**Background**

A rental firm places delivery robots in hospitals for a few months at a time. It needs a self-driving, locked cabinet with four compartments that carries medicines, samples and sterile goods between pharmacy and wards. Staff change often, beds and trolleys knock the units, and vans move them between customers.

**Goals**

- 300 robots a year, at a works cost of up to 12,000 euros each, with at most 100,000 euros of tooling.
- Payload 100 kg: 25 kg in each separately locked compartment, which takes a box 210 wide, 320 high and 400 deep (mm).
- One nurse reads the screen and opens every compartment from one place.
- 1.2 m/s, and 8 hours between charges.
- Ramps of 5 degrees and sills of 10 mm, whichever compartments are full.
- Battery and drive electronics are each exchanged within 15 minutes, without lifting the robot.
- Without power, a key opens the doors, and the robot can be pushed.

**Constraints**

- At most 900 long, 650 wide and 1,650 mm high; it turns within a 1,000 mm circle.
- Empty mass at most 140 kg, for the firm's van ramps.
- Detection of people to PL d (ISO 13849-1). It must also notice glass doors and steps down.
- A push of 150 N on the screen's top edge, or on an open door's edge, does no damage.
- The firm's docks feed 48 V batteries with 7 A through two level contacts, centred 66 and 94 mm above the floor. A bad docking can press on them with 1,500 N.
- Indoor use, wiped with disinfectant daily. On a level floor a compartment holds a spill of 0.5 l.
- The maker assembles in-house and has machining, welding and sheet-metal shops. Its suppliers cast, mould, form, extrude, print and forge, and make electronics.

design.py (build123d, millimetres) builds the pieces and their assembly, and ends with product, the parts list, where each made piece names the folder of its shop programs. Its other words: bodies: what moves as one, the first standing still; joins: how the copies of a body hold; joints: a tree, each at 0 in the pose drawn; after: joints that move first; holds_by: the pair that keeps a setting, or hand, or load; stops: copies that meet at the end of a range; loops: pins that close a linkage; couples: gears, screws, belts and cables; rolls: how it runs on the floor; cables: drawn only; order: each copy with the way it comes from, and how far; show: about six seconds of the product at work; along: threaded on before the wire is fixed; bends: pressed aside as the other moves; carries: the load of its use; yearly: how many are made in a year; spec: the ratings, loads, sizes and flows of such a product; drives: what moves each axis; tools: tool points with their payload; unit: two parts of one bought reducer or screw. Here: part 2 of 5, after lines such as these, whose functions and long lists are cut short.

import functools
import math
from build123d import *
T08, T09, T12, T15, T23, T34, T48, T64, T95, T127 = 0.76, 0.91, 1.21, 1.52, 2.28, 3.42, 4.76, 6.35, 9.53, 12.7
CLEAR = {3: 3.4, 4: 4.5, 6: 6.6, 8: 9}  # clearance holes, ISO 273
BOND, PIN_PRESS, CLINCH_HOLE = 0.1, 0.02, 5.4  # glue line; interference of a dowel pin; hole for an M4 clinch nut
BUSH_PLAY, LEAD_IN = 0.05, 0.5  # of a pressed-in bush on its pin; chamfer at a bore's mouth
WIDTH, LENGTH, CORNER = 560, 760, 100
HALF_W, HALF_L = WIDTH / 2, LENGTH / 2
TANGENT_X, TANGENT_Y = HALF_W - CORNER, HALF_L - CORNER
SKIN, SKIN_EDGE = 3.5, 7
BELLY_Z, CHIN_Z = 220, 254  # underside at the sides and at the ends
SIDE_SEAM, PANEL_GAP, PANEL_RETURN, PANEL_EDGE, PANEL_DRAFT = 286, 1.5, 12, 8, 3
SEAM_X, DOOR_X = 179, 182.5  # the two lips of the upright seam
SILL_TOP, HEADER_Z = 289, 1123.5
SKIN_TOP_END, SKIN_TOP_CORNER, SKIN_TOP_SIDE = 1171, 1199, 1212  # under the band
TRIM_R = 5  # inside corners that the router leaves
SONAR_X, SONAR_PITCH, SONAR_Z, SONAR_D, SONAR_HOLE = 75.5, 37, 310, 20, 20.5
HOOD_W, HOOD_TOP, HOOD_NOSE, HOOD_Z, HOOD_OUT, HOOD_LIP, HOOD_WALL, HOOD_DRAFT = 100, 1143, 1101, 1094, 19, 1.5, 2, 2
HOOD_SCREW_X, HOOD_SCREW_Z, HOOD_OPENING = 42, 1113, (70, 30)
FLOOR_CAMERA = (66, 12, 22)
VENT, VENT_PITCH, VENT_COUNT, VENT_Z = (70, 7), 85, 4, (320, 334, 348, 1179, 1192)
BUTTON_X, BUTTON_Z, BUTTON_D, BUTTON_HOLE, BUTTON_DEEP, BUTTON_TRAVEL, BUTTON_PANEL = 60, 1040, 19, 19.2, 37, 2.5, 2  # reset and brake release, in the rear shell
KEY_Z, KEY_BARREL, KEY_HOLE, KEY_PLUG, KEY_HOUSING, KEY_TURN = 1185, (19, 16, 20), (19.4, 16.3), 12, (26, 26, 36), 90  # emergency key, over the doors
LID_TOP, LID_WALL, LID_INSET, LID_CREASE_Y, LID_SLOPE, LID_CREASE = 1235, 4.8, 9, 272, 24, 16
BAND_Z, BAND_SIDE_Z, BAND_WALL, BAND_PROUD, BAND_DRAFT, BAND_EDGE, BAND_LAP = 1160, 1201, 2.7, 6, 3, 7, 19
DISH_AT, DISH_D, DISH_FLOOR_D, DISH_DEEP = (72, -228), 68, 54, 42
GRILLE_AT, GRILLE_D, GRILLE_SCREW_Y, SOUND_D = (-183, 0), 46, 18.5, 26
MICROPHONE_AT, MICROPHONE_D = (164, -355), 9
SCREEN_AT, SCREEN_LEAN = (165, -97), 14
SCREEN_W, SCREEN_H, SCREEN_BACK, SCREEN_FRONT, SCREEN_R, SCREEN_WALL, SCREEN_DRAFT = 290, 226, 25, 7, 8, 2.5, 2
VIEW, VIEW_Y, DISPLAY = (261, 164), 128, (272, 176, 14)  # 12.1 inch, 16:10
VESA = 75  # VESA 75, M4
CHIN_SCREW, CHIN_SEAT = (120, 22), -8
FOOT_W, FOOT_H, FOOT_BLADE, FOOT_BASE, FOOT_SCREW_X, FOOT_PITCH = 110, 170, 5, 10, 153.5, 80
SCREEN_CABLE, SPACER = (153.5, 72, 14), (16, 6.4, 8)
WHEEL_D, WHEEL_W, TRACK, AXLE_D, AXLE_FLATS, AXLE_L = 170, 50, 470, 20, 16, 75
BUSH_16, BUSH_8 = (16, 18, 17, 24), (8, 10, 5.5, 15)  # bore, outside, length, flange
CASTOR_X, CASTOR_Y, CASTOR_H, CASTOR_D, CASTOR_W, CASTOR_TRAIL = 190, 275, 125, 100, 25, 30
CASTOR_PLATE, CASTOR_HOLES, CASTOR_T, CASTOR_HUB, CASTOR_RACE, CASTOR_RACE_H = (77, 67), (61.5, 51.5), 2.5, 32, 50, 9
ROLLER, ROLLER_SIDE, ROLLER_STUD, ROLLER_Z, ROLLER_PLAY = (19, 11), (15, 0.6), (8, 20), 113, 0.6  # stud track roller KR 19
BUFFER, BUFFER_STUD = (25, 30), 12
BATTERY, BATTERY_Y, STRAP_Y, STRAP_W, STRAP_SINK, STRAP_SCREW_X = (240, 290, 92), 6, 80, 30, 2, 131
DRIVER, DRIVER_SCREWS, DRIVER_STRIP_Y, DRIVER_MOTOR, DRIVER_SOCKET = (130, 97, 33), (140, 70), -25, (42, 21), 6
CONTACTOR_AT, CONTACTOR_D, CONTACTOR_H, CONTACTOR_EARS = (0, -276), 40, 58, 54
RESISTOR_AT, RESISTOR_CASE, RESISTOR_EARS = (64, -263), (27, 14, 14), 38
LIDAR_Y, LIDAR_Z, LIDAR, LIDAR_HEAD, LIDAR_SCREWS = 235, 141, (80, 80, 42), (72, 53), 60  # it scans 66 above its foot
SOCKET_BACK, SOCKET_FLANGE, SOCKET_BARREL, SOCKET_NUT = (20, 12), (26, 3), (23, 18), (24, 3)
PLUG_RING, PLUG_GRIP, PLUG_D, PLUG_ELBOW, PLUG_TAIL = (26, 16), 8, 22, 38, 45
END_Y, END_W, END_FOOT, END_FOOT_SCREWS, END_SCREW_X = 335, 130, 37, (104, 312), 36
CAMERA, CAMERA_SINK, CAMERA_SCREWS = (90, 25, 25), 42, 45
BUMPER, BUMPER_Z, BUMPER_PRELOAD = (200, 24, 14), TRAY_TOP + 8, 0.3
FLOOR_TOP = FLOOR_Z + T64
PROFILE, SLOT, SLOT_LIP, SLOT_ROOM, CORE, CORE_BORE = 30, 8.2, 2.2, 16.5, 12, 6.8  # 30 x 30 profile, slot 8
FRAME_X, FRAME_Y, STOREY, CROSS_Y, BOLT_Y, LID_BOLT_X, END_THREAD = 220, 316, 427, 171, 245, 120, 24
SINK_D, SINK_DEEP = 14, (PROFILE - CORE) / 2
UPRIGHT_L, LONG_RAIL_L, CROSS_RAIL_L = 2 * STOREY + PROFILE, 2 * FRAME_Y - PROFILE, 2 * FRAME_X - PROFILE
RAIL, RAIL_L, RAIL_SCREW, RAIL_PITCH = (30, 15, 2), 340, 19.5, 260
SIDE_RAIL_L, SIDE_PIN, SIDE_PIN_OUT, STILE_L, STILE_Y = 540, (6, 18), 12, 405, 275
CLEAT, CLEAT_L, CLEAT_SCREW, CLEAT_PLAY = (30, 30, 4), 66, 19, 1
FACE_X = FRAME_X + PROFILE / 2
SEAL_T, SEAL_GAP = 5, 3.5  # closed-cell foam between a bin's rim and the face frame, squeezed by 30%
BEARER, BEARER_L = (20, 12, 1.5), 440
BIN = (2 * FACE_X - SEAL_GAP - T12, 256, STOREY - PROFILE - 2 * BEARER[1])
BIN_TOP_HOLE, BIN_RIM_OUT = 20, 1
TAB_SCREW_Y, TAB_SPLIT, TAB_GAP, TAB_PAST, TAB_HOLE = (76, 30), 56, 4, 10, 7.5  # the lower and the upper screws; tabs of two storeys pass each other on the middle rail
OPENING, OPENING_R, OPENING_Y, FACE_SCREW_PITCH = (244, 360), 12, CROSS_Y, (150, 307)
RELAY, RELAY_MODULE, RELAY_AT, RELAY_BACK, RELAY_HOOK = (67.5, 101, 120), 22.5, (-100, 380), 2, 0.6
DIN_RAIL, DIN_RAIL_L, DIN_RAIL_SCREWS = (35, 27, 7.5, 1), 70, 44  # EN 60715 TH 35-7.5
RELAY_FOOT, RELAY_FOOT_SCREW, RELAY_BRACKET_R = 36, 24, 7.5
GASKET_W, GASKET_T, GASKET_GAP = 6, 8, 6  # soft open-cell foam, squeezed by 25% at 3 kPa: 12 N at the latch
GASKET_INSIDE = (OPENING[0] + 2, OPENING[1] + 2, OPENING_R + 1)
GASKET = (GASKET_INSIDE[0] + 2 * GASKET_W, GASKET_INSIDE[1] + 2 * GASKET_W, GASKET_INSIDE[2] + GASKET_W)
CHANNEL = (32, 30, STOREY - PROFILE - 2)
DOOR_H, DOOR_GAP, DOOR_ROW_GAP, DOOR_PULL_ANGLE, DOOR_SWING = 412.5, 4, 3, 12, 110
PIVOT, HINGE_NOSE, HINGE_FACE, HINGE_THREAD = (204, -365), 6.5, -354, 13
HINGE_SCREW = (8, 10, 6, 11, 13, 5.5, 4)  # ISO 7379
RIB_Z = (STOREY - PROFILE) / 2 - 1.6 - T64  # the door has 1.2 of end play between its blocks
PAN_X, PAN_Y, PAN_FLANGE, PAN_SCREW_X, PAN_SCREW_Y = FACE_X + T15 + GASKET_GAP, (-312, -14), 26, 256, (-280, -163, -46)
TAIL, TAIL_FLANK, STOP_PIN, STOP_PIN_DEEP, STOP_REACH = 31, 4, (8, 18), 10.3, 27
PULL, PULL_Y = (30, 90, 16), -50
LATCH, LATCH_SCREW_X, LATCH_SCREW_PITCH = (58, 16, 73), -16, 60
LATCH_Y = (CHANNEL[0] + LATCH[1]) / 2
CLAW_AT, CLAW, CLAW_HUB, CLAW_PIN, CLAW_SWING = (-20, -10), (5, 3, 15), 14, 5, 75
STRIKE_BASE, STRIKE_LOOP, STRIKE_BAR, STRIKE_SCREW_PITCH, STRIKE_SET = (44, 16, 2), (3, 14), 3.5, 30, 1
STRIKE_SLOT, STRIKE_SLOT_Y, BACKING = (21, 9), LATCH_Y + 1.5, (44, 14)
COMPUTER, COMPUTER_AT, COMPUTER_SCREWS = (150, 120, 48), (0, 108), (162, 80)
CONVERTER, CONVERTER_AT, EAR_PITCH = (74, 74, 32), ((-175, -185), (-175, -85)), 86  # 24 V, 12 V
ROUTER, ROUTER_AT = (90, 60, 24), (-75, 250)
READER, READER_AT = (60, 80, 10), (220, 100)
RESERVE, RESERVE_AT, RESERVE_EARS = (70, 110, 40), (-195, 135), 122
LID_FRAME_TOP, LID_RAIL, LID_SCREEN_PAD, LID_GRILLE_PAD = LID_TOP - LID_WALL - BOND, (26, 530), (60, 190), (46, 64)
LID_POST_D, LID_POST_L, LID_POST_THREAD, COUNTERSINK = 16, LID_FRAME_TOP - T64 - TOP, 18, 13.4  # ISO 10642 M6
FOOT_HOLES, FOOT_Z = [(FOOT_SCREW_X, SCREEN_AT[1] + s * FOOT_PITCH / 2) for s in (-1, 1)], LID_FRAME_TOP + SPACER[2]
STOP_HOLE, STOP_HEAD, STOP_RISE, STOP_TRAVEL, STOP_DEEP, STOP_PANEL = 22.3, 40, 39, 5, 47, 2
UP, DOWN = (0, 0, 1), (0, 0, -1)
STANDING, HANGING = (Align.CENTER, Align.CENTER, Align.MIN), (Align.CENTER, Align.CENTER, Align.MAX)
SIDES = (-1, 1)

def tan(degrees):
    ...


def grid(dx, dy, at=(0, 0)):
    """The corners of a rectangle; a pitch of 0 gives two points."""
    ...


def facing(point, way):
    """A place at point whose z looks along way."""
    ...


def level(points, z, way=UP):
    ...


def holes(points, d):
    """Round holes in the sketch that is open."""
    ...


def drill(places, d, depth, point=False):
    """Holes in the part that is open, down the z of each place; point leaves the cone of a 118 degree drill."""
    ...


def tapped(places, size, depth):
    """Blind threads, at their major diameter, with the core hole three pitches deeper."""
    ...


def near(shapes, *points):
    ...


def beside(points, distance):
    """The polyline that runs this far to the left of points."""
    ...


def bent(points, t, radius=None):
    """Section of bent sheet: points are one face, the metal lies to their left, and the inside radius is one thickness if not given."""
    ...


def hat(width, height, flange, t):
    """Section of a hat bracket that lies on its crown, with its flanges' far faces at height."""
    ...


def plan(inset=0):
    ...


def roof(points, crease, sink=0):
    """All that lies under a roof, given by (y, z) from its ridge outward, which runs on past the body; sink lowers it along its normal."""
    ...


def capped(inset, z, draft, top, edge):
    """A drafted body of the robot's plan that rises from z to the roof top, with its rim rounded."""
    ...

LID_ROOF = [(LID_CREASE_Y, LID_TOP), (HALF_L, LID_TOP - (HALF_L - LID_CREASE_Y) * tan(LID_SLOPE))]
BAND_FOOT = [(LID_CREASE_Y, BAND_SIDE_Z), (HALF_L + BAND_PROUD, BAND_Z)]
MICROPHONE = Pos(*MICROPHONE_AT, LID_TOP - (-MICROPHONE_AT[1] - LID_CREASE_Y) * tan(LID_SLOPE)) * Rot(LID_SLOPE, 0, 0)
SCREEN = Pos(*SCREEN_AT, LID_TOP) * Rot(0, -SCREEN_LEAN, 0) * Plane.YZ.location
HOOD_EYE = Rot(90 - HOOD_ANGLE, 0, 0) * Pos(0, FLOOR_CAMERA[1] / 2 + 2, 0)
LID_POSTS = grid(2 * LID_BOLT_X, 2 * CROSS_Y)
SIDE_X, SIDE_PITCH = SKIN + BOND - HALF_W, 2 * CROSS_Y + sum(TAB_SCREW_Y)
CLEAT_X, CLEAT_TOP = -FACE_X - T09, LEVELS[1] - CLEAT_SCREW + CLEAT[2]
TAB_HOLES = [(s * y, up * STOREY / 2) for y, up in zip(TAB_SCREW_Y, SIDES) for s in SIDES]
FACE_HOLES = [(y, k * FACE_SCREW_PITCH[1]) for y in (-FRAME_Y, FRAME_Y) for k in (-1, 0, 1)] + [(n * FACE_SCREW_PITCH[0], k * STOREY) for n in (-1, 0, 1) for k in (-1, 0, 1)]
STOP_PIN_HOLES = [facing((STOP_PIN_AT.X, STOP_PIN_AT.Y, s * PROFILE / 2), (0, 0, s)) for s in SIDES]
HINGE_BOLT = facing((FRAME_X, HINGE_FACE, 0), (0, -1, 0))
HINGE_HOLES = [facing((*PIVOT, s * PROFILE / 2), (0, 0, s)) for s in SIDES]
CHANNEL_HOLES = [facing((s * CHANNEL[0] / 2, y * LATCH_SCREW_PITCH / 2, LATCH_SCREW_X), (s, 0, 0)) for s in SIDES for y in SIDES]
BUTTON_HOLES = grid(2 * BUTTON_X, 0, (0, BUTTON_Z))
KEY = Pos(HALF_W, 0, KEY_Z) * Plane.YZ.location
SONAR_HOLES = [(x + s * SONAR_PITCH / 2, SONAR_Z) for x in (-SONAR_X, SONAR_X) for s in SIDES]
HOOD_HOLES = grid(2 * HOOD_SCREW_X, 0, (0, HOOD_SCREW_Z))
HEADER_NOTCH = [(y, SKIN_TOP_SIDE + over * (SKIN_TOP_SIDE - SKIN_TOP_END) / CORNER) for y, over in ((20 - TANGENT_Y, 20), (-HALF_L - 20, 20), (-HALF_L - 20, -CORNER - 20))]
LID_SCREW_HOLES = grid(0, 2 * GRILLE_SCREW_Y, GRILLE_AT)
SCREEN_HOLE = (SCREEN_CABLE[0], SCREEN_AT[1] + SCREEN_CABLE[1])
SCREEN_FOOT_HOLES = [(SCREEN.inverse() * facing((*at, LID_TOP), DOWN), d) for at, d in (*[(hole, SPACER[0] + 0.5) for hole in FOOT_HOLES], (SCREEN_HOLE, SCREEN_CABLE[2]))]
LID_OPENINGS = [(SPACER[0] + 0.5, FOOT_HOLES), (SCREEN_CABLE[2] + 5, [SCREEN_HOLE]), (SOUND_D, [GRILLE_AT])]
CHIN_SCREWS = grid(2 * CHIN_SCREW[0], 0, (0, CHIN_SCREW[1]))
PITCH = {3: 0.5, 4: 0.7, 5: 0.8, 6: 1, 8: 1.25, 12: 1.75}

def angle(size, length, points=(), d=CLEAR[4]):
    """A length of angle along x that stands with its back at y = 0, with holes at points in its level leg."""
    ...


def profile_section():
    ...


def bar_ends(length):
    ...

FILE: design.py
def profile(length, sunk=(), plain=(), threads=True):
    """A length of profile along x. sunk: places of counterbored M8 holes; plain: places of M6 holes; threads: M8 in both ends of the core."""
    with BuildPart() as bar:
        extrude(Plane.YZ * profile_section(), amount=length / 2, both=True)
        if sunk:
            drill(sunk, CLEAR[8], PROFILE)
            drill(sunk, SINK_D, SINK_DEEP)
        if plain:
            drill(plain, CLEAR[6], PROFILE)
        if threads:
            drill(bar_ends(length), 8, END_THREAD)
    return bar.part


def make_upright():
    return profile(UPRIGHT_L, sunk=level([(k * STOREY, 0) for k in (-1, 0, 1)], PROFILE / 2), threads=False)


def make_long_rail():
    across = [facing((s * CROSS_Y, -PROFILE / 2, 0), (0, -1, 0)) for s in SIDES]
    return profile(LONG_RAIL_L, sunk=level(grid(2 * BOLT_Y, 0), PROFILE / 2) + across)


def make_cross_rail():
    return profile(CROSS_RAIL_L, plain=level(grid(2 * LID_BOLT_X, 0), PROFILE / 2))


def make_skin_rail():
    """It is bonded to a skin at y = 0, and is screwed or pinned to a deck, or only stiffens the skin."""
    return angle(RAIL, RAIL_L, grid(RAIL_PITCH, 0, (0, RAIL_SCREW)))


def make_side_rail():
    """Three span the side panel: the top one is screwed down under the lid, and the others drop over pins."""
    return angle(RAIL, SIDE_RAIL_L, grid(SIDE_PITCH, 0, (0, RAIL_SCREW)), CLEAR[6])


def make_side_stile():
    """Bonded upright between the rails, along the side panel's edges and its middle; a pull of 100 N bows it by 0.3."""
    return angle(RAIL, STILE_L)


def make_panel_cleat():
    """Screwed to the frame at half height, it carries a pin for the side panel's middle rail."""
    with BuildPart() as cleat:
        add(angle(CLEAT, CLEAT_L, [(0, CLEAT_X - SIDE_X - RAIL_SCREW)], SIDE_PIN[0] - PIN_PRESS))
        drill([facing((x, 0, CLEAT_SCREW), (0, -1, 0)) for x, _ in grid(TAB_SCREW_Y[0] - TAB_SCREW_Y[1], 0)], CLEAR[6], CLEAT[2])
    return cleat.part


def make_relay_bracket():
    """Stands on the floor deck between the lower bins; the DIN rail lies on its face x = 0."""
    rail = RELAY_AT[1] - FLOOR_TOP
    with BuildPart() as bracket:
        extrude(Plane.XZ * bent([(-RELAY_FOOT, 0), (T48, 0), (T48, rail + DIN_RAIL[0] / 2)], T48, RELAY_BRACKET_R), amount=DIN_RAIL_L / 2, both=True)
        drill(level(grid(0, DIN_RAIL_SCREWS, (-RELAY_FOOT_SCREW, 0)), T48), CLEAR[4], T48)
        drill([facing((0, s * DIN_RAIL_SCREWS / 2, rail), (-1, 0, 0)) for s in SIDES], 4, T48)
    return bracket.part


def bin_angle(t, other, points=()):
    """A level face and one wall of a bin, in sheet t; the wall ends on the other half's sheet."""
    y, z = BIN[1] / 2, BIN[2] / 2
    with BuildPart() as half:
        extrude(Plane.YZ.offset(-FACE_X) * bent([(-y, -z), (y, -z), (y, z - other)], t), amount=BIN[0], dir=(1, 0, 0))
        if points:
            drill(level(points, t - z), BIN_TOP_HOLE, t)
    return half.part


def make_bin_half():
    """The floor and one wall. No screw passes through them."""
    return bin_angle(T09, T08)


def make_bin_top():
    """Turned over, it is an upper bin's ceiling and other wall; the lid's bolts go in through its holes, which are then plugged."""
    return bin_angle(T08, T09, grid(2 * LID_BOLT_X, 0))


def make_lower_bin_top():
    return bin_angle(T08, T09)


def make_bin_back():
    """Its tabs are screwed to the rails below and above, outside the compartment."""
    reach, inner = STOREY / 2 + TAB_PAST, TAB_SPLIT + TAB_GAP / 2
    with BuildPart() as back:
        with BuildSketch() as flat:
            Rectangle(BIN[1], BIN[2])
            Rectangle(2 * TAB_SPLIT - TAB_GAP, reach, align=(Align.CENTER, Align.MIN))
            with Locations(*grid(BIN[1] / 2 + inner, 0)):
                Rectangle(BIN[1] / 2 - inner, reach, align=(Align.CENTER, Align.MAX))
            fillet(flat.vertices(), T08)
            holes(TAB_HOLES, TAB_HOLE)
        extrude(amount=T09)
    return back.part


def make_bin_rim():
    """Welded round the bin's mouth, it stands on the rail."""
    with BuildPart() as rim:
        with BuildSketch():
            with Locations((0, (PROFILE - STOREY) / 2)):
                RectangleRounded(BIN[1] + 2 * BIN_RIM_OUT, BEARER[1] + BIN[2] + BIN_RIM_OUT, 2, align=(Align.CENTER, Align.MIN))
            RectangleRounded(*OPENING, OPENING_R, mode=Mode.SUBTRACT)
        extrude(amount=T12)
    return rim.part


def make_bin_bearer():
    """Bonded under a bin's floor, it lies on the cross rail."""
    wide, high, wall = BEARER
    with BuildPart() as bearer:
        with BuildSketch(Plane.YZ):
            Rectangle(wide, high)
            Rectangle(wide - 2 * wall, high - 2 * wall, mode=Mode.SUBTRACT)
        extrude(amount=BEARER_L / 2, both=True)
    return bearer.part


def make_face_frame():
    with BuildPart() as frame:
        with BuildSketch() as flat:
            Rectangle(2 * FRAME_Y + PROFILE, 2 * STOREY + PROFILE - 2)
            with Locations(*grid(2 * (SIDE_SEAM + PROFILE), 0, (0, -STOREY - PROFILE / 2))):  # these notches pass the end shells' corners
                Rectangle(2 * PROFILE + 4, 2 * PROFILE, mode=Mode.SUBTRACT)
            fillet(flat.vertices(), 3)
            with Locations(*grid(2 * OPENING_Y, STOREY)):
                RectangleRounded(*OPENING, OPENING_R, mode=Mode.SUBTRACT)
            holes(FACE_HOLES, CLEAR[6])
            with Locations(*grid(2 * STRIKE_SLOT_Y, STOREY)):
                RectangleRounded(*STRIKE_SLOT, 2, mode=Mode.SUBTRACT)
        extrude(amount=T15)
    return frame.part


def make_lock_channel():
    """Spot-welded behind the mullion, it carries two latches on its flanges, where no open door lays a screw bare; its web's outer face is z = 0."""
    half, deep = CHANNEL[0] / 2, CHANNEL[1]
    with BuildPart() as channel:
        extrude(Plane.XZ * bent([(half, -deep), (half, 0), (-half, 0), (-half, -deep)], T15), amount=CHANNEL[2] / 2, both=True)
        drill(CHANNEL_HOLES, CLINCH_HOLE, T15)
    return channel.part


def gasket(t):
    with BuildPart() as seal:
        with BuildSketch():
            RectangleRounded(*GASKET)
            RectangleRounded(*GASKET_INSIDE, mode=Mode.SUBTRACT)
        extrude(amount=t)
    return seal.part


def make_door_gasket():
    return gasket(GASKET_T)


def make_bin_gasket():
    return gasket(SEAL_T)


# Doors

@functools.cache
def hinge_section():
    (x, y), seat = PIVOT, PROFILE / 2 - FRAME_Y - PROFILE
    left, right, tongue = FRAME_X - PROFILE / 2, FRAME_X + PROFILE / 2, (SLOT - 0.4) / 2
    with BuildSketch() as section:
        Polygon((left, seat), (x - HINGE_NOSE, y), (x + HINGE_NOSE, y), (x + HINGE_NOSE, HINGE_FACE), (right - 5, HINGE_FACE), (right, HINGE_FACE + 5), (right, seat),
                (FRAME_X + tongue, seat), (FRAME_X + tongue, seat + 2), (FRAME_X - tongue, seat + 2), (FRAME_X - tongue, seat), align=None)
        with Locations(PIVOT):
            Circle(HINGE_NOSE)
        fillet(near(section.vertices(), (x + HINGE_NOSE, HINGE_FACE)), 2)
    return section.sketch


def make_hinge_block():
    """Cut from an extrusion; its tongue lies in the upright's slot. 150 N on an open door's edge are 1 kN on a stop pin, and 85 MPa at its hole's edge."""
    with BuildPart() as block:
        extrude(hinge_section(), amount=PROFILE / 2, both=True)
        tapped(HINGE_HOLES, HINGE_SCREW[2], HINGE_THREAD)
        drill([HINGE_BOLT], CLEAR[8], PROFILE)
        drill(STOP_PIN_HOLES[1:], STOP_PIN[0] - PIN_PRESS, PROFILE)
    return block.part


def make_door_rib():
    x, y = PIVOT
    with BuildPart() as rib:
        with BuildSketch() as flat:
            knee = (PAN_X, -FRAME_Y - PROFILE / 2 - 4)
            eye = [(x + 8, y + 11), (x - 6, y + 11), (x - 18, y + TAIL_FLANK)]
            tip = [(x - TAIL, y + TAIL_FLANK), (x - TAIL, y - 7)]  # it meets the stop pin, and stays clear of the end shell
            Polygon((HALF_W, PAN_Y[1]), (PAN_X, PAN_Y[1]), knee, *eye, *tip, (DOOR_X + 8, -HALF_L), (HALF_W, -HALF_L), align=None)
            add(plan(SKIN + BOND), mode=Mode.INTERSECT)
            fillet(near(flat.vertices(), knee, *eye), 6)
            fillet(near(flat.vertices(), *tip), 3)
            holes([PIVOT], BUSH_8[1])
            holes([(PAN_SCREW_X, v) for v in PAN_SCREW_Y], 4)
        extrude(amount=T64)
    return rib.part


def make_door_pan():
    (hinge, free), tip, skin, relief = PAN_Y, PAN_X + PAN_FLANGE, HALF_W - SKIN - BOND - T09, 3
    with BuildPart() as pan:
        extrude(bent([(skin, -DOOR_GAP), (skin, free), (PAN_X, free), (PAN_X, hinge), (tip, hinge)], T09), amount=RIB_Z - relief, both=True)
        extrude(Plane.XZ.offset(-free + relief) * bent([(tip, RIB_Z), (PAN_X, RIB_Z), (PAN_X, -RIB_Z), (tip, -RIB_Z)], T09), amount=free - hinge - 2 * relief, dir=(0, -1, 0))
        for way in (UP, DOWN):
            drill(level([(PAN_SCREW_X, y) for y in PAN_SCREW_Y], way[2] * RIB_Z, way), CLEAR[4], T09)
        drill([facing((PAN_X, -LATCH_Y, s * STRIKE_SCREW_PITCH / 2), (-1, 0, 0)) for s in SIDES], CLEAR[4], T09)
    return pan.part


def make_strike_backing():
    """Bonded inside the door, it takes the strike's screws, whose heads the shut door hides."""
    with BuildPart() as backing:
        with BuildSketch():
            RectangleRounded(*BACKING, 3)
            holes(grid(STRIKE_SCREW_PITCH, 0), 4)
        extrude(amount=T48)
    return backing.part


DOOR_MOULD = Rot(0, 0, DOOR_PULL_ANGLE)  # the skin is drawn as it lies on its forming tool, with the pull along +x
DOOR_HINGE_EDGE = (DOOR_MOULD * Pos(DOOR_X, -HALF_L)).position
DOOR_FREE_EDGE = (DOOR_MOULD * Pos(HALF_W, -DOOR_GAP / 2)).position
DOOR_PULL = DOOR_MOULD * Pos(HALF_W, PULL_Y, 0) * Plane.YZ.location


def pull_opening():
    with BuildSketch() as opening:
        RectangleRounded(PULL[0] + 0.4, PULL[1] + 0.4, 8)
    return opening.sketch


def make_door_skin():
    with BuildPart() as skin:
        with BuildSketch():
            add(DOOR_MOULD * plan())
            add(DOOR_MOULD * plan(SKIN), mode=Mode.SUBTRACT)
            with Locations((DOOR_HINGE_EDGE.X, DOOR_FREE_EDGE.Y)):
                Rectangle(WIDTH, LENGTH, align=(Align.MIN, Align.MAX), mode=Mode.INTERSECT)
        extrude(amount=DOOR_H / 2, both=True)
        extrude(DOOR_PULL * pull_opening(), amount=2 * SKIN, both=True, mode=Mode.SUBTRACT)
    return skin.part


# Cabinet skin

@functools.cache
def shell_body(sink=0):
    """The cabinet's -y end, with the chin that rises over the lidar's mouth."""
    chin = beside([(-HALF_L - 20, CHIN_Z + 20 * (CHIN_Z - BELLY_Z) / CORNER), (-TANGENT_Y + 20, BELLY_Z - 20 * (CHIN_Z - BELLY_Z) / CORNER)], sink)
    high = SKIN_TOP_CORNER + 40
    with BuildPart() as body:
        extrude(plan(sink), amount=high)
        with BuildSketch(Plane.YZ):
            Polygon(*chin, (chin[1][0], high), (chin[0][0], high), align=None)
        extrude(amount=WIDTH, both=True, mode=Mode.INTERSECT)
        underside = body.faces().sort_by(Axis.Z)[0]
        fillet(underside.edges().sort_by(Axis.Y)[:-1], SKIN_EDGE - sink)
    return body.part


@functools.cache
def shell_notch():
    """What the router takes off an end shell, seen from the end: the top edge under the band, and the doors' corner."""
    far, high = HALF_W + 20, SKIN_TOP_CORNER + 20
    with BuildSketch() as notch:
        with BuildLine():
            Polyline((SEAM_X, SKIN_TOP_END), (SEAM_X, SILL_TOP), (far, SILL_TOP), (far, high), (6 - HALF_W, high), (6 - HALF_W, SKIN_TOP_CORNER))
            TangentArc((-TANGENT_X - 15, SKIN_TOP_END), (6 - HALF_W, SKIN_TOP_CORNER), tangent=(-1, 0))
            Line((-TANGENT_X - 15, SKIN_TOP_END), (SEAM_X, SKIN_TOP_END))
        make_face()
        fillet(near(notch.vertices(), (SEAM_X, SILL_TOP)), TRIM_R)
    return notch.sketch


@functools.cache
def make_front_shell():
    wall = (0, -1, 0)
    with BuildPart() as shell:
        add(shell_body())
        add(shell_body(SKIN), mode=Mode.SUBTRACT)
        with Locations((0, -SIDE_SEAM, SKIN_TOP_CORNER)):
            Box(2 * WIDTH, LENGTH, SKIN_TOP_CORNER, align=(Align.CENTER, Align.MAX, Align.MAX), mode=Mode.INTERSECT)
        extrude(Plane.XZ * shell_notch(), amount=LENGTH, dir=wall, mode=Mode.SUBTRACT)
        drill([facing((x, -HALF_L, z), wall) for x, z in SONAR_HOLES], SONAR_HOLE, SKIN)
        drill([facing((x, -HALF_L, z), wall) for x, z in HOOD_HOLES], CLEAR[3], SKIN)
        with BuildSketch(Plane.XZ.offset(HALF_L)):
            with Locations((0, HOOD_SCREW_Z)):
                RectangleRounded(*HOOD_OPENING, TRIM_R)
        extrude(amount=-SKIN, mode=Mode.SUBTRACT)
    return shell.part


def make_rear_shell():
    """Like the front, for it drives both ways"""
    with BuildPart() as shell:
        add(make_front_shell())
        mirror(about=Plane.XZ, mode=Mode.REPLACE)
        drill([facing((x, HALF_L, z), (0, 1, 0)) for x, z in BUTTON_HOLES], BUTTON_HOLE, SKIN)
    return shell.part


def key_opening():
    """Its two flats keep the lock from turning."""
    with BuildSketch() as opening:
        Circle(KEY_HOLE[0] / 2)
        Rectangle(KEY_HOLE[1], KEY_HOLE[0], mode=Mode.INTERSECT)
        fillet(opening.vertices().filter_by(lambda v: abs(v.Y) > 1 and abs(v.X) > 1), 3)
    return opening.sketch


def make_door_header():
    with BuildPart() as header:
        with BuildSketch(Plane.XY.offset(HEADER_Z)):
            add(plan())
            add(plan(SKIN), mode=Mode.SUBTRACT)
            with Locations((DOOR_X, 0)):
                Rectangle(WIDTH, 2 * LENGTH, align=(Align.MIN, Align.CENTER), mode=Mode.INTERSECT)
        extrude(amount=SKIN_TOP_SIDE - HEADER_Z)
        with BuildSketch(Plane.YZ):  # its top corners fall away under the band
            Polygon(*HEADER_NOTCH, align=None)
            mirror(about=Plane.YZ)
        extrude(amount=WIDTH, both=True, mode=Mode.SUBTRACT)
        extrude(KEY * key_opening(), amount=2 * SKIN, both=True, mode=Mode.SUBTRACT)
    return header.part


def pan_body(height, sink=0, past=0):
    """A shallow tray whose face is z = 0; it is as long as the side between the end shells."""
    grow = past * tan(PANEL_DRAFT) - sink
    with BuildPart() as body:
        with BuildSketch(Plane.XY.offset(-PANEL_RETURN - past)):
            RectangleRounded(2 * (SIDE_SEAM - PANEL_GAP + grow), height + 2 * grow, PANEL_EDGE + 3 + grow)
        extrude(amount=PANEL_RETURN + past - sink, taper=PANEL_DRAFT)
        fillet(body.edges().group_by(Axis.Z)[-1], PANEL_EDGE - sink)
    return body.part


SIDE_PANEL_H, SILL_H = SKIN_TOP_SIDE - BELLY_Z, SILL_TOP - BELLY_Z
VENTS = [((k - (VENT_COUNT - 1) / 2) * VENT_PITCH, z - BELLY_Z - SIDE_PANEL_H / 2) for z in VENT_Z for k in range(VENT_COUNT)]


def make_side_panel():
    with BuildPart() as panel:
        add(pan_body(SIDE_PANEL_H))
        add(pan_body(SIDE_PANEL_H, SKIN, 1), mode=Mode.SUBTRACT)
        with BuildSketch():
            with Locations(*VENTS):
                SlotOverall(*VENT)
        extrude(amount=-SKIN, mode=Mode.SUBTRACT)
    return panel.part


def make_door_sill():
    with BuildPart() as sill:
        add(pan_body(SILL_H))
        add(pan_body(SILL_H, SKIN, 1), mode=Mode.SUBTRACT)
    return sill.part


def hood_body(sink=0):
    """z = 0 lies on the shell, y = 0 is the lower edge."""
    high, nose = HOOD_TOP - HOOD_Z, HOOD_NOSE - HOOD_Z
    section = beside([(-nose, -HOOD_OUT), (nose, HOOD_OUT), (high, HOOD_LIP), (2 * high - nose, 2 * HOOD_LIP - HOOD_OUT)], -sink)
    with BuildPart() as body:
        with BuildSketch():
            with Locations((0, high / 2)):
                Rectangle(HOOD_W - 2 * sink, high)
        extrude(amount=HOOD_OUT, taper=HOOD_DRAFT)
        with BuildSketch(Plane.YZ) as wedge:
            Polygon(*section, align=None)
            fillet(near(wedge.vertices(), section[1]), 3 - sink)
        extrude(amount=HOOD_W, both=True, mode=Mode.INTERSECT)
        if not sink:
            fillet([e for e in body.edges() if abs(e.center().X) > HOOD_W / 2 - 2 and e.center().Z > HOOD_LIP], 1.2)
    return body.part


def hood_notch():
    """The camera looks out of this notch in the hood's underside."""
    with BuildPart() as notch:
        with Locations(HOOD_EYE * Pos(0, FLOOR_CAMERA[1] / 2 + BOND, 1)):
            Box(FLOOR_CAMERA[0] + 2 * BOND, 2 * FLOOR_CAMERA[1], HOOD_WALL + 1.2, align=(Align.CENTER, Align.MAX, Align.MAX))
    return notch.part


def make_camera_hood():
    screws = [(x, z - HOOD_Z) for x, z in HOOD_HOLES]
    with BuildPart() as hood:
        add(hood_body())
        with BuildPart(mode=Mode.SUBTRACT):
            add(hood_body(HOOD_WALL))
            with Locations(*screws):
                Cone(2.8, 3.1, HOOD_OUT, align=STANDING, mode=Mode.SUBTRACT)
        add(hood_notch(), mode=Mode.SUBTRACT)
        with Locations(*screws):
            Cone(1.2, 1.1, 11.6, align=STANDING, mode=Mode.SUBTRACT)
    return hood.part


# Lid, band and screen

@functools.cache
def lid_body(sink):
    """All under the lid's top (sink 0) or its underside, with the stop button's dish."""
    flare = (DISH_D - DISH_FLOOR_D) / 2 / DISH_DEEP
    wall = beside([(0, LID_TOP - DISH_DEEP), (DISH_FLOOR_D / 2, LID_TOP - DISH_DEEP), (DISH_D / 2 + flare * 10, LID_TOP + 10)], -sink)
    with BuildPart() as body:
        add(roof(LID_ROOF, LID_CREASE, sink))
        with BuildSketch(Plane(origin=(*DISH_AT, 0), x_dir=(1, 0, 0), z_dir=(0, -1, 0))) as section:
            Polygon(*wall, (0, wall[-1][1]), align=None)
            fillet(near(section.vertices(), wall[1]), 4 + sink)
        revolve(axis=Axis((*DISH_AT, 0), UP), mode=Mode.SUBTRACT)
        mouth = body.edges().filter_by(GeomType.CIRCLE).filter_by(lambda e: (e.arc_center - Vector(*DISH_AT, LID_TOP - sink)).length < 0.1)
        fillet(mouth, LID_WALL + 3 - sink)
    return body.part


def make_lid():
    with BuildPart() as lid:
        add(lid_body(0))
        add(lid_body(LID_WALL), mode=Mode.SUBTRACT)
        extrude(Plane.XY.offset(BAND_Z) * plan(LID_INSET), amount=LID_TOP, mode=Mode.INTERSECT)
        drill(level([DISH_AT], LID_TOP), STOP_HOLE, 2 * DISH_DEEP)
        for d, points in LID_OPENINGS:
            drill(level(points, LID_TOP), d, LID_WALL)
        drill(level(LID_SCREW_HOLES, LID_TOP), CLEAR[4], DISH_DEEP)
        drill([MICROPHONE * Pos(0, 0, 1)], MICROPHONE_D + BOND, 2 * LID_WALL)
    return lid.part


@functools.cache
def band_body(sink=0, past=2):
    top = roof(LID_ROOF, LID_CREASE + 1, LID_WALL + BOND + sink)
    return capped(sink - BAND_PROUD - past * tan(BAND_DRAFT), BAND_Z - past, BAND_DRAFT, top, BAND_EDGE - sink)


def make_red_band():
    with BuildPart() as band:
        add(band_body())
        add(band_body(BAND_WALL, 8), mode=Mode.SUBTRACT)
        add(roof(BAND_FOOT, LID_CREASE), mode=Mode.SUBTRACT)
        extrude(Plane.XY.offset(BAND_Z) * plan(BAND_LAP), amount=LID_TOP, mode=Mode.SUBTRACT)
    return band.part

def make_lid_frame():
    """Bonded under the lid's flat. It carries screen and grille, and stands on four posts that are bolted from inside the upper compartments."""
    left, right = GRILLE_AT[0], FOOT_SCREW_X
    with BuildPart() as frame:
        with BuildSketch() as flat:
            with Locations((left, 0), (right, 0)):
                Rectangle(*LID_RAIL)
            with Locations(*grid(0, 2 * CROSS_Y, ((left + right) / 2, 0))):
                Rectangle(right - left, LID_RAIL[0])
            with Locations((right, -CROSS_Y)):
                Rectangle(*LID_SCREEN_PAD, align=(Align.CENTER, Align.MIN))
            with Locations(GRILLE_AT):
                Rectangle(*LID_GRILLE_PAD)
            fillet(flat.vertices(), 4)
            holes(LID_POSTS, CLEAR[6])
            holes(FOOT_HOLES, 6)
            holes(LID_SCREW_HOLES, 4)
            holes([SCREEN_HOLE], SCREEN_CABLE[2])
            holes([GRILLE_AT], SOUND_D)
        extrude(amount=T64)
        with Locations(*level(LID_POSTS, T64)):
            Cone(CLEAR[6] / 2, COUNTERSINK / 2, (COUNTERSINK - CLEAR[6]) / 2, align=HANGING, mode=Mode.SUBTRACT)
    return frame.part


def make_speaker_grille():
    with BuildPart() as grille:
        with BuildSketch():
            Circle(GRILLE_D / 2)
            for ring in range(1, 4):
                with PolarLocations(3.8 * ring, 6 * ring):
                    Circle(1.1, mode=Mode.SUBTRACT)
            holes(grid(0, 2 * GRILLE_SCREW_Y), CLEAR[4])
        extrude(amount=T09)
    return grille.part


def screen_body(deep, way, sink=0):
    """A drafted half of the screen's housing, from the parting along way (1 the bezel, -1 the back); the back's foot is cut to lie on the lid."""
    with BuildPart() as body:
        with BuildSketch() as outline:
            with Locations((0, SCREEN_H / 2)):
                Rectangle(SCREEN_W - 2 * sink, SCREEN_H - 2 * sink)
            fillet(outline.vertices().group_by(Axis.Y)[-1], SCREEN_R - sink)
        extrude(amount=way * (deep - sink), taper=SCREEN_DRAFT)
        if way < 0:
            split(bisect_by=Plane(SCREEN.inverse() * Pos(0, 0, LID_TOP + sink)), keep=Keep.TOP)
        fillet(body.faces().sort_by(Axis.Z)[0 if way < 0 else -1].edges(), 3.5 - sink)
    return body.part


def screen_back_moulding():
    floor = SCREEN_WALL - SCREEN_BACK
    with BuildPart() as back:
        add(screen_body(SCREEN_BACK, -1))
        add(screen_body(SCREEN_BACK, -1, SCREEN_WALL), mode=Mode.SUBTRACT)
        with Locations(*level(CHIN_SCREWS, floor)):
            Cone(5.8, 5.4, CHIN_SEAT - floor, align=STANDING)
        with BuildSketch(Plane.XY.offset(floor)):  # ribs behind the display
            with Locations(*grid(2 * FOOT_W * 0.8, 0, (0, VIEW_Y))):
                Rectangle(1.6, VIEW[1] - 10)
        extrude(amount=6, taper=1)
        with Locations(*level(CHIN_SCREWS, -SCREEN_BACK)):
            Cone(3.7, 3.3, CHIN_SEAT - SCREEN_WALL + SCREEN_BACK, align=STANDING, mode=Mode.SUBTRACT)
        drill(level(CHIN_SCREWS, CHIN_SEAT), 3.2, SCREEN_WALL)
        drill(level(grid(VESA, VESA, (0, VIEW_Y)), floor), CLEAR[4], SCREEN_WALL)
    return back.part


def make_screen_back():
    with BuildPart() as back:
        add(screen_back_moulding())
        for place, d in SCREEN_FOOT_HOLES:
            drill([place * Pos(0, 0, 1)], d, SCREEN_WALL + 2)
    return back.part


def make_screen_bezel():
    ceiling = SCREEN_FRONT - SCREEN_WALL
    with BuildPart() as bezel:
        add(screen_body(SCREEN_FRONT, 1))
        add(screen_body(SCREEN_FRONT, 1, SCREEN_WALL), mode=Mode.SUBTRACT)
        with BuildSketch(Plane.XY.offset(ceiling)):
            with Locations((0, VIEW_Y)):
                RectangleRounded(*VIEW, 2)
        extrude(amount=SCREEN_WALL, taper=-20, mode=Mode.SUBTRACT)
        with Locations(*level(CHIN_SCREWS, CHIN_SEAT)):
            Cone(2.9, 3.1, ceiling - CHIN_SEAT, align=STANDING)
        with Locations(*level(CHIN_SCREWS, CHIN_SEAT)):
            Cone(1.2, 1.1, ceiling - CHIN_SEAT, align=STANDING, mode=Mode.SUBTRACT)
    return bezel.part


@functools.cache
def foot_section():
    """In the screen's y and z: the blade lies on the back's floor, and the base is level."""
    floor, front, lean = SCREEN_WALL - SCREEN_BACK, -1, math.radians(SCREEN_LEAN)
    under = lambda z: (FOOT_Z - LID_TOP) / math.cos(lean) - z * math.tan(lean)
    face, tip = floor + FOOT_BLADE, under(floor) + FOOT_H
    heel, root = (under(floor), floor), (under(face) + FOOT_BASE / math.cos(lean), face)
    toe = (under(front) + FOOT_BASE * math.cos(lean), front + FOOT_BASE * math.sin(lean))
    with BuildSketch() as section:
        Polygon(heel, (tip, floor), (tip, face), root, toe, (under(front), front), align=None)
        fillet(near(section.vertices(), heel, root), 2)
    return section.sketch


FOOT_SEATS = [SCREEN.inverse() * at for at in level(FOOT_HOLES, FOOT_Z + FOOT_BASE)]
FOOT_VESA = level(grid(VESA, VESA, (0, VIEW_Y)), SCREEN_WALL - SCREEN_BACK + FOOT_BLADE)


def make_screen_foot():
    """Cut from an extrusion."""
    with BuildPart() as foot:
        extrude(Plane.YZ * foot_section(), amount=FOOT_W / 2, both=True)
        drill(FOOT_VESA, CLEAR[4], FOOT_BLADE)
        drill(FOOT_SEATS, CLEAR[6], FOOT_BASE)
    return foot.part


# Bought units, by their outer sizes

def make_hub_axle():
    """The hub motor's fixed part: hollow axle with two flats, web and slotted stator. Its axis is x; the carrier lies toward -x."""
    with BuildPart() as axle:
        with BuildSketch(Plane.YZ):
            Circle(54)
            Circle(42, mode=Mode.SUBTRACT)
            with PolarLocations(50.5, 27):
                Rectangle(9, 5, mode=Mode.SUBTRACT)
        extrude(amount=-18)
        with BuildSketch(Plane.YZ.offset(-13)):
            Circle(43)
        extrude(amount=3)
        with BuildSketch(Plane.YZ.offset(-AXLE_L)):
            Circle(AXLE_D / 2)
        extrude(amount=AXLE_L + 28.5)
        with Locations(*[(-AXLE_L, 0, s * (AXLE_FLATS / 2 + 2)) for s in SIDES]):
            Box(AXLE_L - 28, AXLE_D, 4, align=(Align.MIN, Align.CENTER, Align.CENTER), mode=Mode.SUBTRACT)
        drill([facing((-AXLE_L, 0, 0), (-1, 0, 0))], 9, AXLE_L)
    return axle.part


def ring(x0, x1, bore, outside, edge=0):
    with BuildPart() as part:
        with BuildSketch(Plane.YZ.offset(x0)):
            Circle(outside / 2)
            Circle(bore / 2, mode=Mode.SUBTRACT)
        extrude(amount=x1 - x0)
        if edge:
            fillet(part.edges().filter_by(GeomType.CIRCLE).group_by(SortBy.RADIUS)[-1], edge)
    return part.part


def make_hub_brake():
    return ring(-10, 0.8, AXLE_D + 4, 80, 1)


def make_hub_magnets():
    """The motor's bell with its magnets, and the sun wheel."""
    bore = (AXLE_D + BUSH_PLAY) / 2
    with BuildPart() as bell:
        with BuildSketch():
            Polygon((-18, 54.6), (1, 54.6), (1, bore), (13.3, bore), (13.3, 12.5), (3.5, 12.5), (3.5, 60), (-18, 60), align=None)
        revolve(axis=Axis.X)
    return bell.part


def make_hub_planets():
    """Three planets on a carrier that is keyed to the axle."""
    with BuildPart() as planets:
        with BuildSketch(Plane.YZ.offset(4.5)):
            with PolarLocations(35, 3):
                Circle(22.2)
        extrude(amount=9)
        add(ring(13.5, 16, AXLE_D, 84))
    return planets.part


def make_hub_bearing():
    return ring(-6, 6, AXLE_D, 42, 0.6)  # 6004


def make_hub_rotor():
    """Rim with the ring gear, and the two covers that ride on the bearings."""
    with BuildPart() as rotor:
        with BuildSketch():
            Polygon((-27, 12), (-26, 12), (-26, 21), (-14, 21), (-14, 25), (-19, 30), (-19, 61.5), (4.5, 61.5), (4.5, 57.5), (13.5, 57.5), (13.5, 61.5), (19, 61.5), (19, 27), (16.5, 25), (16.5, 21),
                    (28.5, 21), (28.5, 12), (29.5, 12), (29.5, 0), (31, 0), (31, 24), (23, 32), (23, 68), (-23, 68), (-23, 30), (-27, 25), align=None)
        revolve(axis=Axis.X)
    return rotor.part


def make_drive_tyre():
    with BuildPart() as tyre:
        add(ring(-WHEEL_W / 2, WHEEL_W / 2, 136, WHEEL_D, 7))
        for x in (-11, 8):
            add(ring(x, x + 3, WHEEL_D - 5, WHEEL_D + 2), mode=Mode.SUBTRACT)
    return tyre.part


def flanged_bush(bore, outside, length, flange):
    with BuildPart() as bush:
        Cylinder(outside / 2, length - 1, align=HANGING)
        chamfer(bush.edges().group_by(Axis.Z)[0], 0.4)
        Cylinder(flange / 2, 1, align=STANDING)
        Hole((bore + BUSH_PLAY) / 2)
    return bush.part


def sleeve(outside, bore, length):
    with BuildPart() as tube:
        with BuildSketch():
            Circle(outside / 2)
            Circle(bore / 2, mode=Mode.SUBTRACT)
        extrude(amount=length)
    return tube.part


def shoulder_screw(d, length, size, thread, head, high, key):
    """The shoulder's end, which seats on the tapped piece, is z = 0."""
    neck = 2 * PITCH[size]
    with BuildPart() as screw:
        with Locations((0, 0, length)):
            Cylinder(head / 2, high, align=STANDING)
        chamfer(screw.edges().group_by(Axis.Z)[-1], 0.04 * head)
        with BuildSketch(Plane.XY.offset(length + high)):
            RegularPolygon(key / 2, 6, major_radius=False)
        extrude(amount=-0.6 * high, mode=Mode.SUBTRACT)
        Cylinder(d / 2, length, align=STANDING)
        chamfer(screw.edges().group_by(Axis.Z)[0], 0.03 * d)
        Cylinder(size / 2 - 0.7 * PITCH[size], neck, align=HANGING)
        with Locations((0, 0, -neck)):
            Cylinder(size / 2, thread - neck, align=HANGING)
        chamfer(screw.edges().group_by(Axis.Z)[0], 0.6 * PITCH[size])
    return screw.part


def make_rocker_buffer():
    with BuildPart() as buffer:
        Cylinder(BUFFER[0] / 2, BUFFER[1], align=STANDING)
        Cylinder(3, BUFFER_STUD, align=HANGING)
        chamfer(buffer.edges().group_by(Axis.Z)[0], 0.6)
    return buffer.part


def make_track_roller():
    """Its collar bears on z = 0, and its stud points down; the needles aren't drawn"""
    (d, wide), (collar, side) = ROLLER, ROLLER_SIDE
    with BuildPart() as roller:
        Cylinder(collar / 2, wide + 2 * side, align=STANDING)
        with Locations((0, 0, side)):
            Cylinder(d / 2, wide, align=STANDING)
        with BuildSketch(Plane.XY.offset(wide + 2 * side)):
            RegularPolygon(2, 6, major_radius=False)
        extrude(amount=-4, mode=Mode.SUBTRACT)
        Cylinder(ROLLER_STUD[0] / 2, ROLLER_STUD[1], align=HANGING)
        chamfer(roller.edges().group_by(Axis.Z)[0], 0.8)
    return roller.part


def make_castor_plate():
    floor = 2 * CASTOR_T + CASTOR_RACE_H
    with BuildPart() as plate:
        with BuildSketch():
            RectangleRounded(*CASTOR_PLATE, 2.5 * CASTOR_T)
            holes(grid(*CASTOR_HOLES), 8.2)
        extrude(amount=-CASTOR_T)
        with Locations((0, 0, -CASTOR_T)):  # upper ball race
            Cone(0.46 * CASTOR_RACE, 0.36 * CASTOR_RACE, 0.45 * CASTOR_RACE_H, align=HANGING)
        Cylinder(5, floor + 0.2, align=HANGING)  # king pin, riveted under the fork
        with Locations((0, 0, -floor - 0.2)):
            Cone(4.8, 7.4, 2.4, align=HANGING)
    return plate.part


def make_castor_fork():
    top, axle = -CASTOR_T - CASTOR_RACE_H, (-CASTOR_TRAIL, 0, CASTOR_D / 2 - CASTOR_H)
    with BuildPart() as fork:
        with BuildSketch(Plane.YZ):  # bent sheet: a crown and two legs
            with Locations((0, top - CASTOR_H)):
                RectangleRounded(CASTOR_HUB + 2 * CASTOR_T, 2 * CASTOR_H, 2.5 * CASTOR_T)
                RectangleRounded(CASTOR_HUB, 2 * CASTOR_H - 2 * CASTOR_T, 1.5 * CASTOR_T, mode=Mode.SUBTRACT)
        extrude(amount=CASTOR_D, both=True)
        with BuildSketch(Plane.XZ):
            Polygon((CASTOR_RACE / 2, top), (-CASTOR_RACE / 2, top), (axle[0] - 10, axle[2]), (axle[0] + 7, axle[2] - 7), (CASTOR_RACE / 2, top - CASTOR_RACE_H), align=None)
            with Locations((axle[0], axle[2])):
                Circle(10)
        extrude(amount=CASTOR_D, both=True, mode=Mode.INTERSECT)
        with Locations((0, 0, top)):  # lower ball race
            Cone(CASTOR_RACE / 2, 0.46 * CASTOR_RACE, 0.5 * CASTOR_RACE_H, align=STANDING)
            Cylinder(5.1, 3 * CASTOR_RACE_H, mode=Mode.SUBTRACT)
        with Locations(Location(axle, (90, 0, 0))):
            Cylinder(4, CASTOR_HUB + 2 * CASTOR_T + 12)
        for s in SIDES:  # bolt head and nut
            with BuildSketch(Plane((axle[0], s * (CASTOR_HUB / 2 + CASTOR_T), axle[2]), (1, 0, 0), (0, s, 0))):
                RegularPolygon(6.4, 6, major_radius=False)
            extrude(amount=5.2)
    return fork.part


def make_castor_wheel():
    with BuildPart() as wheel:
        with Locations(Location((-CASTOR_TRAIL, 0, CASTOR_D / 2 - CASTOR_H), (90, 0, 0))):
            Cylinder(CASTOR_D / 2, CASTOR_W)
            fillet(wheel.edges().filter_by(GeomType.CIRCLE), 4)
            with Locations((0, 0, -CASTOR_W / 2), (0, 0, CASTOR_W / 2)):
                Cylinder(CASTOR_D / 3, 0.6 * CASTOR_W, mode=Mode.SUBTRACT)
            Cylinder(9, CASTOR_HUB - 0.4)
            Cylinder(4.1, 2 * CASTOR_HUB, mode=Mode.SUBTRACT)
    return wheel.part


def cased(size, foot=None, screws=(), fins=0, sockets=()):
    """A case that stands on z = 0, with a 3 mm foot for M4 screws, cooling grooves in its top, and sockets (middle, size)."""
    with BuildPart() as case:
        with BuildSketch():
            RectangleRounded(size[0], size[1], 3)
        extrude(amount=size[2])
        if fins:
            with Locations((0, 0, size[2])):
                with GridLocations(10, 0, fins, 1):
                    Box(5, size[1], 12, mode=Mode.SUBTRACT)
        if foot:
            with BuildSketch():
                RectangleRounded(*foot, 3)
                holes(screws, CLEAR[4])
            extrude(amount=3)
        for middle, block in sockets:
            with Locations(middle):
                Box(*block)
    return case.part


BATTERY_SOCKETS, BATTERY_SOCKET_Z, BATTERY_SOCKET_OUT = {"power": (-4, 38), "data": (-50, 14)}, 56, 12  # x and width


def make_battery():
    with BuildPart() as pack:
        Box(*BATTERY, align=STANDING)
        with Locations(*level(grid(0, 2 * STRAP_Y), BATTERY[2])):  # seats for the straps
            Box(BATTERY[0], STRAP_W + 1, STRAP_SINK, align=HANGING, mode=Mode.SUBTRACT)
        chamfer(pack.edges().filter_by(Axis.Y).filter_by_position(Axis.Z, BATTERY[2] - STRAP_SINK - 0.1, BATTERY[2] - STRAP_SINK + 0.1), 2)
        for x, width in BATTERY_SOCKETS.values():
            with Locations((x, BATTERY[1] / 2, BATTERY_SOCKET_Z)):
                Box(width, 2 * BATTERY_SOCKET_OUT, 16)
    return pack.part


def make_servo_driver():
    """The motors' sockets lie in its front, and all other terminals in a strip on top."""
    motors = [((s * DRIVER_MOTOR[0], -DRIVER[1] / 2, DRIVER_MOTOR[1]), (30, 2 * DRIVER_SOCKET, 12)) for s in SIDES]
    strip = ((0, DRIVER_STRIP_Y, DRIVER[2]), (DRIVER[0] - 10, 14, 2 * DRIVER_SOCKET))
    return cased(DRIVER, (DRIVER_SCREWS[0] + 10, DRIVER[1]), grid(*DRIVER_SCREWS), 11, [*motors, strip])


def make_converter():
    return cased(CONVERTER, (30, EAR_PITCH + 10), grid(0, EAR_PITCH), 6, [((0, 0, CONVERTER[2] - 3), (26, 60, 6))])


def make_din_rail():
    wide, crown, high, t = DIN_RAIL
    with BuildPart() as rail:
        extrude(Plane.YZ * hat(crown, high, (wide - crown) / 2, t), amount=DIN_RAIL_L / 2, both=True)
        drill(level(grid(DIN_RAIL_SCREWS, 0), t), CLEAR[4], t)
    return rail.part


def make_safety_relay():
    """Base unit and motion monitor side by side. The rail runs along x on z = 0, and two sprung catches hook behind its lips."""
    (wide, high, deep), (rail, _, lip, t) = RELAY, DIN_RAIL
    with BuildPart() as relay:
        with BuildSketch(Plane.YZ):
            with Locations((0, RELAY_BACK)):
                Rectangle(high, deep, align=(Align.CENTER, Align.MIN))
            catch = [(rail / 2 + 1, RELAY_BACK), (rail / 2 - RELAY_HOOK, lip - t - 0.5), (rail / 2 - RELAY_HOOK, lip - t), (rail / 2, lip - t), (rail / 2, lip)]
            Polygon(*catch, *[(-y, z) for y, z in catch[::-1]], align=None, mode=Mode.SUBTRACT)
            with Locations(*grid(rail + 5, 0)):
                Rectangle(1.5, 22, align=(Align.CENTER, Align.MIN), mode=Mode.SUBTRACT)
            with Locations(*grid(rail - 1, 0, (0, lip))):
                Rectangle(1, 22 - lip, align=(Align.CENTER, Align.MIN), mode=Mode.SUBTRACT)
        extrude(amount=wide / 2, both=True)
        with Locations((wide / 2 - RELAY_MODULE, 0, RELAY_BACK + deep)):
            Box(0.6, high, 2, mode=Mode.SUBTRACT)
    return relay.part


def make_tray_socket():
    """Its flange bears on the bracket at z = 0."""
    with BuildPart() as socket:
        for d, length in (SOCKET_FLANGE, SOCKET_BARREL):
            Cylinder(d / 2, length, align=STANDING)
        Cylinder(SOCKET_BACK[0] / 2, SOCKET_BACK[1], align=HANGING)
        chamfer(socket.edges().group_by(Axis.Z)[0] + socket.edges().group_by(Axis.Z)[-1], LEAD_IN)
        drill([Pos(0, 0, SOCKET_BARREL[1])], SOCKET_BARREL[0] - 4, 12)
    return socket.part


def make_socket_nut():
    with BuildPart() as nut:
        with BuildSketch():
            RegularPolygon(SOCKET_NUT[0] / 2, 6, major_radius=False)
            Circle(SOCKET_BACK[0] / 2, mode=Mode.SUBTRACT)
        extrude(amount=-SOCKET_NUT[1])
    return nut.part


def make_tray_plug():
    """Drawn on its socket, with its ring screwed home; the cable leaves along x."""
    mouth = SOCKET_BARREL[1] - PLUG_GRIP
    with BuildPart() as plug:
        with Locations((0, 0, mouth)):
            Cylinder(PLUG_RING[0] / 2, PLUG_RING[1], align=STANDING)
            Cylinder(PLUG_D / 2, PLUG_ELBOW + PLUG_D / 2 + 2 - mouth, align=STANDING)
        fillet(plug.edges().group_by(Axis.Z)[-1], 2)
        with BuildSketch(Plane.YZ):
            with Locations((0, PLUG_ELBOW)):
                Circle(PLUG_D / 2 - 1)
        extrude(amount=PLUG_TAIL)
        drill([facing((0, 0, mouth), DOWN)], SOCKET_BARREL[0], PLUG_GRIP)
    return plug.part


def make_precharge_resistor():
    return cased(RESISTOR_CASE, (RESISTOR_EARS + 9, RESISTOR_CASE[1]), grid(RESISTOR_EARS, 0))


def make_reserve_battery():
    return cased(RESERVE, (30, RESERVE_EARS + 10), grid(0, RESERVE_EARS))


def make_contactor():
    with BuildPart() as contactor:
        Cylinder(CONTACTOR_D / 2, CONTACTOR_H - 6, align=STANDING)
        with BuildSketch():
            SlotCenterToCenter(CONTACTOR_EARS, 14)
            holes(grid(CONTACTOR_EARS, 0), CLEAR[4])
        extrude(amount=3)
        with Locations(*grid(20, 0), (0, -12)):
            Cylinder(4, CONTACTOR_H, align=STANDING)
    return contactor.part


def make_main_switch():
    """Its flange bears on the back of a panel at z = 0."""
    with BuildPart() as switch:
        Box(44, 44, 36, align=HANGING)
        with BuildSketch():
            SlotCenterToCenter(2 * END_SCREW_X, 16)
            holes(grid(2 * END_SCREW_X, 0), 4)
        extrude(amount=-8)
        Cylinder(11, 26, align=STANDING)
        Box(6, 20, 38, align=STANDING)
    return switch.part


def make_lidar():
    with BuildPart() as lidar:
        add(cased(LIDAR))
        Cylinder(LIDAR_HEAD[0] / 2, LIDAR[2] + LIDAR_HEAD[1], align=STANDING)
        fillet(lidar.edges().group_by(Axis.Z)[-1], 4)
        drill(level(grid(LIDAR_SCREWS, LIDAR_SCREWS), 0, DOWN), 4, 8)
    return lidar.part


def make_depth_camera():
    with BuildPart() as camera:
        with BuildSketch():
            SlotOverall(CAMERA[0], CAMERA[1])
        extrude(amount=CAMERA[2])
        drill(level([(-28, 0), (0, 0), (28, 0)], CAMERA[2]), 9, 1)
        drill(level(grid(CAMERA_SCREWS, 0), 0, DOWN), 3, 6)
    return camera.part


def make_floor_camera():
    with BuildPart() as camera:
        Box(*FLOOR_CAMERA, align=HANGING)
        drill(level([(-20, 0), (20, 0)], 0), 7, 1)
    return camera.part


def make_sonar():
    with BuildPart() as sonar:
        with BuildSketch():
            RectangleRounded(SONAR_PITCH + SONAR_D + 8, SONAR_D + 6, 4)
        extrude(amount=-14)
        with Locations(*grid(SONAR_PITCH, 0)):
            Cylinder(SONAR_D / 2, SKIN + BOND, align=STANDING)
        drill(level(grid(SONAR_PITCH, 0), SKIN + BOND), SONAR_D - 4, 0.8)
    return sonar.part


def make_bumper_edge():
    """Its back is y = 0."""
    with BuildPart() as edge:
        Box(*BUMPER, align=(Align.CENTER, Align.MAX, Align.CENTER))
        fillet(edge.edges().filter_by(Axis.X).group_by(Axis.Y)[0], 6)
    return edge.part


CLAW_PLANE = Plane.XZ.shift_origin((CLAW_AT[0], 0, CLAW_AT[1]))


def make_latch_case():
    """Its mouth is at x = 0. A pawl inside, behind the claw, locks it; the solenoid or the release cable lifts the pawl."""
    deep = CLAW_HUB / 2 - CLAW_AT[0] + 2
    with BuildPart() as case:
        Box(*LATCH, align=(Align.MAX, Align.CENTER, Align.CENTER))
        Box(deep, LATCH[1], 2 * STRIKE_LOOP[0], align=(Align.MAX, Align.CENTER, Align.CENTER), mode=Mode.SUBTRACT)
        with BuildSketch(CLAW_PLANE):  # room for the claw, round its pin
            Circle(CLAW[2] + 1.5)
            Circle(CLAW_PIN / 2, mode=Mode.SUBTRACT)
        extrude(amount=CLAW[1] / 2 + 0.1, both=True, mode=Mode.SUBTRACT)
        drill([facing((LATCH_SCREW_X, LATCH[1] / 2, s * LATCH_SCREW_PITCH / 2), (0, 1, 0)) for s in SIDES], CLEAR[4], LATCH[1])
    return case.part


def make_latch_bolt():
    """The rotary claw, which stands in the strike's loop. It has no bevel that a shim could work on."""
    with BuildPart() as claw:
        with BuildSketch(CLAW_PLANE):
            Circle(CLAW_HUB / 2)
            Rectangle(CLAW[0], CLAW[2], align=(Align.CENTER, Align.MIN))
            Circle((CLAW_PIN + BUSH_PLAY) / 2, mode=Mode.SUBTRACT)
        extrude(amount=CLAW[1] / 2, both=True)
    return claw.part


def make_door_strike():
    """A loop on a slotted base, which lies on the door at z = 0."""
    bar = PAN_X - FACE_X - CLAW_AT[0] + (CLAW[0] + BUSH_PLAY) / 2
    with BuildPart() as strike:
        with BuildSketch():
            RectangleRounded(*STRIKE_BASE[:2], 3)
            with Locations(*grid(STRIKE_SCREW_PITCH, 0)):
                SlotCenterToCenter(2 * STRIKE_SET, CLEAR[4], mode=Mode.SUBTRACT)
        extrude(amount=STRIKE_BASE[2])
        with BuildSketch(Plane.YZ) as loop:
            Rectangle(STRIKE_LOOP[1], bar + STRIKE_BAR, align=(Align.CENTER, Align.MIN))
            fillet(loop.vertices().group_by(Axis.Y)[-1], STRIKE_BAR)
            Rectangle(STRIKE_LOOP[1] - 2 * STRIKE_BAR, bar, align=(Align.CENTER, Align.MIN), mode=Mode.SUBTRACT)
        extrude(amount=STRIKE_LOOP[0] / 2, both=True)
    return strike.part


def make_key_body():
    """Its head bears on the panel at z = 0."""
    d, flats, length = KEY_BARREL
    with BuildPart() as body:
        Cylinder(d / 2 + 2, 3, align=STANDING)
        chamfer(body.edges().group_by(Axis.Z)[-1], 1.5)
        with BuildSketch():
            Circle(d / 2)
            Rectangle(flats, d, mode=Mode.INTERSECT)
        extrude(amount=-length)
        Hole((KEY_PLUG + BUSH_PLAY) / 2)
    return body.part


def make_key_plug():
    with BuildPart() as plug:
        with Locations((0, 0, 3)):
            Cylinder(KEY_PLUG / 2, KEY_BARREL[2] + 2.9, align=HANGING)
            Box(1.8, 8, 18, align=HANGING, mode=Mode.SUBTRACT)
    return plug.part


def make_key_housing():
    """It screws on the barrel as its nut, and holds the drum that draws the four cables."""
    with BuildPart() as housing:
        with BuildSketch(Plane.XY.offset(-SKIN)):
            RectangleRounded(*KEY_HOUSING[:2], 5)
        extrude(amount=-KEY_HOUSING[2])
        drill([Pos()], KEY_BARREL[0], KEY_BARREL[2] + 1)
    return housing.part


def make_button_body():
    """Its head bears on the panel at z = 0."""
    with BuildPart() as body:
        Cylinder(11, 2, align=STANDING)
        chamfer(body.edges().group_by(Axis.Z)[-1], 0.8)
        Cylinder(BUTTON_D / 2, 16, align=HANGING)
        Cylinder(BUTTON_D / 2 - 1, 30, align=HANGING)
        with GridLocations(4.75, 0, 3, 1):  # tabs
            Box(0.5, 2.8, BUTTON_DEEP, align=HANGING)
        drill([Pos(0, 0, 2)], 14.7, 2.6 + BUTTON_TRAVEL)
    return body.part


def make_button_cap():
    with BuildPart() as cap:
        with Locations((0, 0, -0.5)):
            Cylinder(7.25, 2.8, align=STANDING)
        fillet(cap.edges().group_by(Axis.Z)[-1], 0.25)
    return cap.part


def make_button_nut():
    with BuildPart() as nut:
        with BuildSketch(Plane.XY.offset(-BUTTON_PANEL)):
            RegularPolygon(11, 6, major_radius=False)
            Circle(BUTTON_D / 2 + 0.04, mode=Mode.SUBTRACT)
        extrude(amount=-3)
    return nut.part


def make_door_pull():
    with BuildPart() as pull:
        with BuildSketch():
            RectangleRounded(PULL[0] + 6, PULL[1] + 6, 11)
        extrude(amount=1.2)
        with BuildSketch():
            RectangleRounded(PULL[0], PULL[1], 8)
        extrude(amount=-PULL[2])
        with BuildSketch(Plane.XY.offset(1.2)):
            RectangleRounded(PULL[0] - 3, PULL[1] - 3, 6.5)
        extrude(amount=-PULL[2], mode=Mode.SUBTRACT)
        with Locations((PULL[0] / 2 - 5, 0, 0)):  # the lip that the fingers hook behind
            Box(8, PULL[1] - 10, 2.4)
    return pull.part


def make_computer():
    return cased(COMPUTER, (COMPUTER_SCREWS[0] + 10, COMPUTER[1]), grid(*COMPUTER_SCREWS), 13, [((0, s * (COMPUTER[1] / 2 + 1), 24), (134, 2, 30)) for s in SIDES])


def make_router():
    return cased(ROUTER, (ROUTER[0] + 22, 24), grid(ROUTER[0] + 12, 0), sockets=[((s * 30, ROUTER[1] / 2 + 30, 14), (8, 60, 8)) for s in SIDES])


def make_card_reader():
    return cased(READER)


def make_microphone():
    with BuildPart() as microphone:
        Cylinder(MICROPHONE_D / 2, 9, align=HANGING)
        drill([Pos()], 3, 1)
    return microphone.part
